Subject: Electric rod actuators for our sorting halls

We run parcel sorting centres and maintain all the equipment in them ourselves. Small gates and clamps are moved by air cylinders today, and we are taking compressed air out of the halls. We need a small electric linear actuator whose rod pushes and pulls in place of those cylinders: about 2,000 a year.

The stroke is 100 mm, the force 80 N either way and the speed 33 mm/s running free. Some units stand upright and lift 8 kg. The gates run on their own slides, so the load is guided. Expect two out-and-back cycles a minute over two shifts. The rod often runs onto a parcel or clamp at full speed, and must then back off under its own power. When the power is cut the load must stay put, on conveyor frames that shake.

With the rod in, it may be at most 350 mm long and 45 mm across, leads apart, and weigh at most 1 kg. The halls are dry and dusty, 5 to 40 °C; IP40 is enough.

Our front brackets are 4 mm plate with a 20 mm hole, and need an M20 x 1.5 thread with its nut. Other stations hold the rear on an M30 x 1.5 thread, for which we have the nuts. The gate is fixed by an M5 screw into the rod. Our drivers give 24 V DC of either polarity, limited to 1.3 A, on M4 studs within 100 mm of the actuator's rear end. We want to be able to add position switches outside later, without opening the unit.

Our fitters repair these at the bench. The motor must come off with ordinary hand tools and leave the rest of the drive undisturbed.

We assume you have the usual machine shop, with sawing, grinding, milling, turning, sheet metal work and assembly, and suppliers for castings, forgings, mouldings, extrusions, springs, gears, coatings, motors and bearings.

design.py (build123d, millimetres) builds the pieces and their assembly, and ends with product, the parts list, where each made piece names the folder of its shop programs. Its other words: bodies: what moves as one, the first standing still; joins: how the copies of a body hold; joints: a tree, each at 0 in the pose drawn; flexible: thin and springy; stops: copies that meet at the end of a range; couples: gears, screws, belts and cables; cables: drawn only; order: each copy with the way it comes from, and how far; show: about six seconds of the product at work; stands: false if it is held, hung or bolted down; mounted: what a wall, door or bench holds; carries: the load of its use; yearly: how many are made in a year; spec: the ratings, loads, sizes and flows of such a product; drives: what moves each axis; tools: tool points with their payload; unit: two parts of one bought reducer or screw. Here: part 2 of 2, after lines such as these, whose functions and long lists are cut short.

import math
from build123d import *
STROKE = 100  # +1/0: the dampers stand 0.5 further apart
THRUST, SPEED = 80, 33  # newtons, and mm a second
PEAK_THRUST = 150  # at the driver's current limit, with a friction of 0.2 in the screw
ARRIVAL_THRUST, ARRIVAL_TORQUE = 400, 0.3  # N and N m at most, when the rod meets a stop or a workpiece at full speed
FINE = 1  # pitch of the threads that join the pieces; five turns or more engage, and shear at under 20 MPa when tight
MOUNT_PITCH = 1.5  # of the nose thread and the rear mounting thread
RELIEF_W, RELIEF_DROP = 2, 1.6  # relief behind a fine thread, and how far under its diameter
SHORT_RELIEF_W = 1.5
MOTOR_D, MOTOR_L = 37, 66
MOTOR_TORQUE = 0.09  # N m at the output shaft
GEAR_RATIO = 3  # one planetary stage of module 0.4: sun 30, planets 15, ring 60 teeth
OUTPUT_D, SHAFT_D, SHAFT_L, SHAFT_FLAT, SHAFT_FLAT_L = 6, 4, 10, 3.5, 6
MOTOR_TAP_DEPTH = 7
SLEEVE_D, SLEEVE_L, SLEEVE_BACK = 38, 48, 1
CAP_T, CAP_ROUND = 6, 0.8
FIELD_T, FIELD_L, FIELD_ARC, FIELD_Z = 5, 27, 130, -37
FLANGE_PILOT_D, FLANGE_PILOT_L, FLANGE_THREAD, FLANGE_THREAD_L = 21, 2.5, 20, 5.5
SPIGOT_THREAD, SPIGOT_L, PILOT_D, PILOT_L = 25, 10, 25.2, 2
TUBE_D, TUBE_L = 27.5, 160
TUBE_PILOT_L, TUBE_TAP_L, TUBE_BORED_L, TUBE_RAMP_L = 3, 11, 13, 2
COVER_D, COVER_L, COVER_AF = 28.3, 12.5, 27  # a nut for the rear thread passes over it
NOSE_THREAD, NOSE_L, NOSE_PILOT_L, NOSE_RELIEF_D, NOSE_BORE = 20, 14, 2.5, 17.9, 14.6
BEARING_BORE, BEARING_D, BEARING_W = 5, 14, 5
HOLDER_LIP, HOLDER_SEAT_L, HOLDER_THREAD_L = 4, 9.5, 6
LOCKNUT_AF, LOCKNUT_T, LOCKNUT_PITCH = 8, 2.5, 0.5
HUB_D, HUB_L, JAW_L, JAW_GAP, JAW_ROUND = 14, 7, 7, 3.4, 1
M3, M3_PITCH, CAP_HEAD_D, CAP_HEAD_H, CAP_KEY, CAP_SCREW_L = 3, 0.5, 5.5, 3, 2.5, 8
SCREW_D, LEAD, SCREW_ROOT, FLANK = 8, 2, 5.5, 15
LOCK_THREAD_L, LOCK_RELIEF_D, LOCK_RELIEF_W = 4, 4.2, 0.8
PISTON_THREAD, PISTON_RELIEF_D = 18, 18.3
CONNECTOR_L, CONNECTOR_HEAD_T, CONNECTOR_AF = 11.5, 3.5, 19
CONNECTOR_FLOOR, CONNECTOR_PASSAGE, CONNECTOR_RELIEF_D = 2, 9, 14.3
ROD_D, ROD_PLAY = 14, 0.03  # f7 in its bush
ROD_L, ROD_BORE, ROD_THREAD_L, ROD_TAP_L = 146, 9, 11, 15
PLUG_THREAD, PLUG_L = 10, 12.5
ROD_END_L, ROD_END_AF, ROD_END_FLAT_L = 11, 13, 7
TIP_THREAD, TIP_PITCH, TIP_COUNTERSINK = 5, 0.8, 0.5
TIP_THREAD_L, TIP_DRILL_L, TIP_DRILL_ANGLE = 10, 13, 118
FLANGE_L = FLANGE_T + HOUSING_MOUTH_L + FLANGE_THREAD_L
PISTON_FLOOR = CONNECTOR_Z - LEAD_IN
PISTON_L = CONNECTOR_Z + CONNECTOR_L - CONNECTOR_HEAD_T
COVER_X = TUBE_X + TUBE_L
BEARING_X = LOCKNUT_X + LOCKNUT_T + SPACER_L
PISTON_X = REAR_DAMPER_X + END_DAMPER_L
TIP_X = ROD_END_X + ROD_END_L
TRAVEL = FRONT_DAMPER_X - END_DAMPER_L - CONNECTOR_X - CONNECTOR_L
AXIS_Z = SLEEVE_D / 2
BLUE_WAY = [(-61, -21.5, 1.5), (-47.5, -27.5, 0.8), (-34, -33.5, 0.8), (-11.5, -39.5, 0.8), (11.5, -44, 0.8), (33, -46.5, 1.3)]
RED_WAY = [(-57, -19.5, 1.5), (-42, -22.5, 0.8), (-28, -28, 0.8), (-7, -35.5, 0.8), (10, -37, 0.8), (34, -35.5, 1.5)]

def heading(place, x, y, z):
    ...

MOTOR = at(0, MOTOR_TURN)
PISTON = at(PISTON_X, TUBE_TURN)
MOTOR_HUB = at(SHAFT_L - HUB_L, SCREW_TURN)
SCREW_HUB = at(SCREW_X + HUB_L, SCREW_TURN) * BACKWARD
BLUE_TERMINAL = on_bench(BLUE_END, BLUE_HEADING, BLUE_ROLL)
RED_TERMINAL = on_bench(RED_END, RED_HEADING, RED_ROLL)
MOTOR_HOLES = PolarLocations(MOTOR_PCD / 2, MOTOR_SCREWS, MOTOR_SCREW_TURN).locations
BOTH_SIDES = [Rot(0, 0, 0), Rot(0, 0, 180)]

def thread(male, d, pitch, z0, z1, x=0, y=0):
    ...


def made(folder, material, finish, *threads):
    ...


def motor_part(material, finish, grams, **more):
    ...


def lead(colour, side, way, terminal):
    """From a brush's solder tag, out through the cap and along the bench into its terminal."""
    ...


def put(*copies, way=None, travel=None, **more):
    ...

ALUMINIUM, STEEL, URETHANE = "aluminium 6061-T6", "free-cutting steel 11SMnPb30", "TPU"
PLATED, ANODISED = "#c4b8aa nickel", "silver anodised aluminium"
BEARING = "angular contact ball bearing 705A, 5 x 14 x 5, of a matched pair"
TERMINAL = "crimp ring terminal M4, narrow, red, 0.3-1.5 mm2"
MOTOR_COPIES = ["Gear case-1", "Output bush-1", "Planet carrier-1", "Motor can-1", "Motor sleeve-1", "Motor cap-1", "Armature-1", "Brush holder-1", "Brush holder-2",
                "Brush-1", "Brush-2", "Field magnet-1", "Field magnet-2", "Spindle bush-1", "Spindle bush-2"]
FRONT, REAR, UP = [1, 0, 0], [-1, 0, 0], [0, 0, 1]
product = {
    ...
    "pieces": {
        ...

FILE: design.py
        "Tube": made("tube", "aluminium 6063-T6", ANODISED, thread(False, SPIGOT_THREAD, FINE, TUBE_PILOT_L, TUBE_TAP_L),
                     thread(False, SPIGOT_THREAD, FINE, TUBE_L - TUBE_PILOT_L, TUBE_L - TUBE_TAP_L)),
        "Rod cover": made("rod_cover", STEEL, PLATED, thread(True, SPIGOT_THREAD, FINE, -PILOT_L - RELIEF_W, -SPIGOT_L),
                          thread(True, NOSE_THREAD, MOUNT_PITCH, COVER_L + NOSE_PILOT_L + SHORT_RELIEF_W, COVER_L + NOSE_L)),
        "Mounting nut": made("mounting_nut", STEEL, PLATED),
        "Motor flange": made("motor_flange", STEEL, PLATED, thread(True, FLANGE_THREAD, FINE, FLANGE_L - FLANGE_THREAD_L, FLANGE_L)),
        "End damper": made("end_damper", URETHANE, "#d9a441 plastic"),
        "Bearing holder": made("bearing_holder", ALUMINIUM, "aluminium", thread(True, FLANGE_THREAD, FINE, 0, HOLDER_THREAD_L)),
        "Journal spacer": made("journal_spacer", STEEL, "blackened steel"),
        "Piston": made("piston", ALUMINIUM, "aluminium", thread(False, PISTON_THREAD, FINE, PISTON_FLOOR + SHORT_RELIEF_W, PISTON_L)),
        "Sliding nut": made("sliding_nut", "acetal (POM)", "white plastic"),
        "Nut damper": made("nut_damper", URETHANE, "#d9a441 plastic"),
        "Rear ring": made("rear_ring", STEEL, "blackened steel"),
        "Connecting piece": made("connecting_piece", ALUMINIUM, "aluminium", thread(True, PISTON_THREAD, FINE, 0, CONNECTOR_L - CONNECTOR_HEAD_T - SHORT_RELIEF_W),
                                 thread(False, ROD_D, FINE, CONNECTOR_FLOOR + SHORT_RELIEF_W, CONNECTOR_L)),
        "Guide plate": made("guide_plate", "acetal (POM)", "white plastic"),
        "Rod": made("rod", "stainless steel 304", "polished stainless steel", thread(True, ROD_D, FINE, 0, ROD_THREAD_L), thread(False, PLUG_THREAD, FINE, ROD_L - ROD_TAP_L, ROD_L)),
        "Rod end": made("rod_end", STEEL, PLATED, thread(True, PLUG_THREAD, FINE, -PLUG_L, -SHORT_RELIEF_W), thread(False, TIP_THREAD, TIP_PITCH, ROD_END_L - TIP_THREAD_L, ROD_END_L)),
        "Gear case": motor_part("steel", "blackened steel", 104, threads=[thread(False, M3, M3_PITCH, 0, -MOTOR_TAP_DEPTH, hole.position.X, hole.position.Y) for hole in MOTOR_HOLES]),
        "Output bush": motor_part("sintered bronze", "bronze", 3),
        "Planet carrier": motor_part("steel", "steel", 17),
        "Motor can": motor_part("steel", "zinc steel", 70),
        "Motor sleeve": motor_part("steel", "#a9adae paint", 22),
        "Motor cap": motor_part("PA6-GF30", "black plastic", 5),
        "Armature": motor_part("electrical steel and copper", "copper", 74),
        "Brush holder": motor_part("PA6", "#cc2a26 plastic", 1.3),
        "Brush": motor_part("copper graphite, brass terminal tag", "dark grey", 0.7),
        "Field magnet": motor_part("ferrite", "dark grey", 22),
        "Spindle bush": motor_part("sintered bronze", "bronze", 0.6),
        "Label": {"bought": "self-adhesive polyester rating label 15 x 20", "material": "PET", "finish": "white plastic", "grams": 0.04},
        "Ring terminal": {"bought": TERMINAL, "material": "copper, tinned", "finish": "tin", "grams": 0.45},
        "Terminal sleeve": {"bought": TERMINAL, "material": "PVC", "finish": "#cc2229 plastic", "grams": 0.1},
        "Motor screw": {"bought": "ISO4762 M3x8"},
        "Lead screw": {"bought": "rolled trapezoidal lead screw Tr8 x 2, thread 142 long, one end stepped for a fixed bearing of 5", "material": "steel C45", "finish": "nickel", "grams": 44,
                       "threads": [thread(True, BEARING_BORE, LOCKNUT_PITCH, HUB_L, HUB_L + LOCK_THREAD_L)]},
        "Coupling hub": {"bought": "jaw coupling hub, size 7 (14 x 22), bore 4", "material": "aluminium", "finish": "aluminium", "grams": 3.2,
                         "threads": [{"male": False, "d": M3, "pitch": M3_PITCH, "from": [HUB_D / 2, 0, HUB_L / 2], "to": [SHAFT_D / 2, 0, HUB_L / 2]}]},
        "Coupling spider": {"bought": "jaw coupling spider, size 7, 92 Shore A, 1.2 N m", "material": URETHANE, "finish": "#d9a441 plastic", "grams": 0.65},
        "Set screw": {"bought": "ISO4026 M3x4"},
        "Locknut": {"bought": "ISO4035 M5x0.5"},
        "Bearing inner ring": {"bought": BEARING, "material": "bearing steel 100Cr6", "finish": "steel", "grams": 1},
        "Bearing outer ring": {"bought": BEARING, "material": "bearing steel 100Cr6", "finish": "steel", "grams": 2.5},
        "Circlip": {"bought": "bore circlip DIN 472 16 x 1, groove 16.8 x 1.1", "material": "spring steel", "finish": "blackened spring steel", "grams": 0.6, "flexible": True},
        "Rod bush": {"bought": "wrapped composite bush 14 x 16 x 20", "material": "mild steel strip with sintered bronze and PTFE lining", "finish": "tin-plated steel", "grams": 7},
        "Switch magnet": {"bought": "bonded ferrite arc magnet 22 x 18 x 4, 120 degrees", "material": "bonded ferrite", "finish": "dark grey", "grams": 0.6},
    },
    "bodies": {
        "body": ["Housing-1"],
        "rod": ["Piston-1", "Circlip-1", "Rear ring-1", "Nut damper-1", "Nut damper-2", "Sliding nut-1", "Switch magnet-1", "Switch magnet-2",
                "Guide plate-1", "Guide plate-2", "Connecting piece-1", "Rod-1", "Rod end-1"],
        "screw": ["Lead screw-1", "Bearing inner ring-1", "Bearing inner ring-2", "Journal spacer-1", "Journal spacer-2", "Locknut-1", "Coupling hub-1", "Coupling hub-2",
                  "Set screw-1", "Set screw-2", "Coupling spider-1", "Planet carrier-1"],
        "armature": ["Armature-1"],
    },
    "joins": [
        ["Rod bush-1", "Rod cover-1", "press"],
        *[[f"Bearing inner ring-{k}", "Lead screw-1", "press"] for k in (1, 2)],
        *[[f"Switch magnet-{k}", "Piston-1", "glue"] for k in (1, 2)],
        *[[f"Guide plate-{k}", "Piston-1", "press"] for k in (1, 2)],
        ["Circlip-1", "Piston-1", "snap"],
        ["End damper-1", "Housing-1", "snap"],
        ["End damper-2", "Rod cover-1", "snap"],
        ["Label-1", "Motor sleeve-1", "glue"],
    ],
    "joints": [
        {"name": "stroke", "type": "slide", "on": "body", "moves": "rod", "at": [PISTON_X, 0, AXIS_Z], "axis": FRONT, "range": [0, TRAVEL]},
        {"name": "screw", "type": "hinge", "on": "body", "moves": "screw", "at": [BEARING_X + BEARING_W, 0, AXIS_Z], "axis": FRONT},
        {"name": "armature", "type": "hinge", "on": "body", "moves": "armature", "at": [FIELD_Z, 0, AXIS_Z], "axis": FRONT},
    ],
    "stops": [
        {"joint": "stroke", "at": 0, "between": ["Piston-1", "End damper-1"]},
        {"joint": "stroke", "at": TRAVEL, "between": ["Connecting piece-1", "End damper-2"]},
    ],
    # The armature drives the screw and the screw the rod; they are listed from the rod back
    "couples": [
        {"follows": "screw", "drive": "stroke", "ratio": -360 / LEAD, "between": ["Lead screw-1", "Sliding nut-1"]},
        {"follows": "armature", "drive": "screw", "ratio": GEAR_RATIO, "between": ["Armature-1", "Planet carrier-1"], "unit": True},
    ],
    # At a friction of 0.15 the screw gives 100 N for 0.09 N m, and 190 N for the 0.167 N m of the driver's 1.3 A limit; 33 mm/s is the speed without load.
    # The armature, at 3000 rpm, holds 0.22 J. Run onto a rigid workpiece, the nut damper stops it at 300 N, or 400 N at a friction of 0.08; the stroke ends are softer.
    # Backing off at a breakaway friction of 0.2 then takes 0.12 to 0.16 N m. Bearings, coupling and gears bear twice that arrival or more.
    # The screw locks itself at a friction over 0.09. At 0.05 the payload turns it back with 0.011 N m, against about 0.018 of brush, cogging and bearing drag;
    # under vibration it may still creep.
    "drives": [{"joint": "stroke", "by": ["Motor can-1", "Armature-1"], "rated": THRUST, "peak": PEAK_THRUST, "speed": SPEED}],
    "tools": [{"on": "Rod end-1", "at": [TIP_X, 0, AXIS_Z], "payload_kg": 8}],  # lifted along the rod; side loads go to an outside guide
    "carries": [{"on": ["Rod end-1"], "newtons": THRUST, "way": REAR}],
    # One rail: 24 V DC of either polarity, 0.7 A rated and 1.3 A at most, from the separate driver, which limits the current and whose stop input cuts it.
    # Motor: the blue lead to the tag of Brush-1, the red lead to that of Brush-2, each 22 AWG (5 A) with a ring terminal for the driver.
    # The cylinder has no brake, encoder, fan or board; the magnets on the piston are for optional switches on the tube.
    "cables": [lead("#24578c plastic", 1, BLUE_WAY, BLUE_TERMINAL), lead("#c8372d plastic", -1, RED_WAY, RED_TERMINAL)],
    # Lead screw and tube flats are greased. The threads of all that is torqued below take removable locking compound.
    # Torques in N m: motor flange 15; tube 10; connecting piece, rod and rod end 5; bearing holder 4; locknut and motor screws 1; set screws 0.5.
    "order": [
        {"group": "screw", "steps": [
            put("Lead screw-1"),
            put("Journal spacer-2", way=REAR, travel=30),
            put("Bearing inner ring-2", "Bearing outer ring-2", way=REAR, travel=28),
            put("Bearing inner ring-1", "Bearing outer ring-1", way=REAR, travel=22),
            put("Journal spacer-1", way=REAR, travel=18),
            put("Locknut-1", way=REAR, travel=15),
            put("Bearing holder-1", way=REAR, travel=28),
            put("Coupling hub-2", way=REAR, travel=12),
            put("Set screw-2", way=heading(SCREW_HUB, 1, 0, 0), travel=10),
        ]},
        # A soft collet holds the polished rod while each of its threads is tightened, so that no torque reaches the guide plates
        {"group": "rod", "steps": [put("Connecting piece-1"), put("Rod-1", way=FRONT, travel=12)]},
        {"group": "piston", "steps": [
            put("Piston-1"),
            put("Nut damper-1", way=REAR, travel=16),
            put("Rear ring-1", way=REAR, travel=8),
            put("Circlip-1", way=REAR, travel=8),
            put("Sliding nut-1", way=FRONT, travel=38),
            put("Nut damper-2", way=FRONT, travel=20),
            put("@rod", way=FRONT, travel=12),  # the piston is held by its empty pockets
            *[put(f"Switch magnet-{k}", way=heading(PISTON * side, 1, 0, 0), travel=12) for k, side in enumerate(BOTH_SIDES, 1)],
            *[put(f"Guide plate-{k}", way=heading(PISTON * side, 0, 1, 0), travel=8) for k, side in enumerate(BOTH_SIDES, 1)],
        ]},
        {"group": "cover", "steps": [put("Rod cover-1"), put("Rod bush-1", way=REAR, travel=35), put("End damper-2", way=REAR, travel=8)]},
        {"group": "motor", "steps": [
            put(*MOTOR_COPIES),
            put("Label-1", way=heading(MOTOR, 0, 1, 0), travel=10),
            put("Coupling hub-1", way=FRONT, travel=12),
            put("Set screw-1", way=heading(MOTOR_HUB, 1, 0, 0), travel=10),
            put("Coupling spider-1", way=FRONT, travel=12),
            put("Motor flange-1", way=FRONT, travel=25),
            put("Motor screw-1", "Motor screw-2", "Motor screw-3", way=FRONT, travel=40),
        ]},
        put("Housing-1"),
        put("End damper-1", way=FRONT, travel=20),
        put("@screw", way=REAR, travel=185),  # its holder is tightened now; the motor can come off without disturbing it
        put("@piston", way=FRONT, travel=140, lead=LEAD, at=[PISTON_X, 0, AXIS_Z]),
        put("Tube-1", way=FRONT, travel=200),
        put("@cover", way=FRONT, travel=50),
        put("Rod end-1", way=FRONT, travel=18),  # only its thread centres it, so it never passes the bush; the rod is wound out by hand for the collet
        put("@motor", way=REAR, travel=20),
        put("Mounting nut-1", way=FRONT, travel=25, lead=MOUNT_PITCH, at=[COVER_X, 0, AXIS_Z]),
        put("Ring terminal-1", "Terminal sleeve-1", way=UP, travel=10),  # both terminals are crimped onto the motor's leads
        put("Ring terminal-2", "Terminal sleeve-2", way=UP, travel=10),
    ],
    "show": [{"move": {"stroke": STROKE}, "seconds": 3, "steady": True}, {"move": {"stroke": 0}, "seconds": 3, "steady": True}],
    "stands": False,
    "mounted": ["Rod cover-1"],
    "spec": {
        "size": [TIP_X + MOTOR_L + CAP_T, None, SLEEVE_D],
        "grams": 810,
        "volts": 24,
        "watts": 17,
        "ip": 40,  # the cylinder has no seals
        "mates": [["Rod cover-1", "M20x1.5"], ["Housing-1", "M30x1.5"], ["Rod end-1", "M5"]],
        "work": [{"drive": "screw", "by": "motor", "out": "stroke", "travel": STROKE, "newtons": THRUST, "rated": 1000 * MOTOR_TORQUE}],
        "loads": [{"joint": "stroke", "newtons": ARRIVAL_THRUST}, {"joint": "screw", "newton_metres": ARRIVAL_TORQUE}],
    },
}
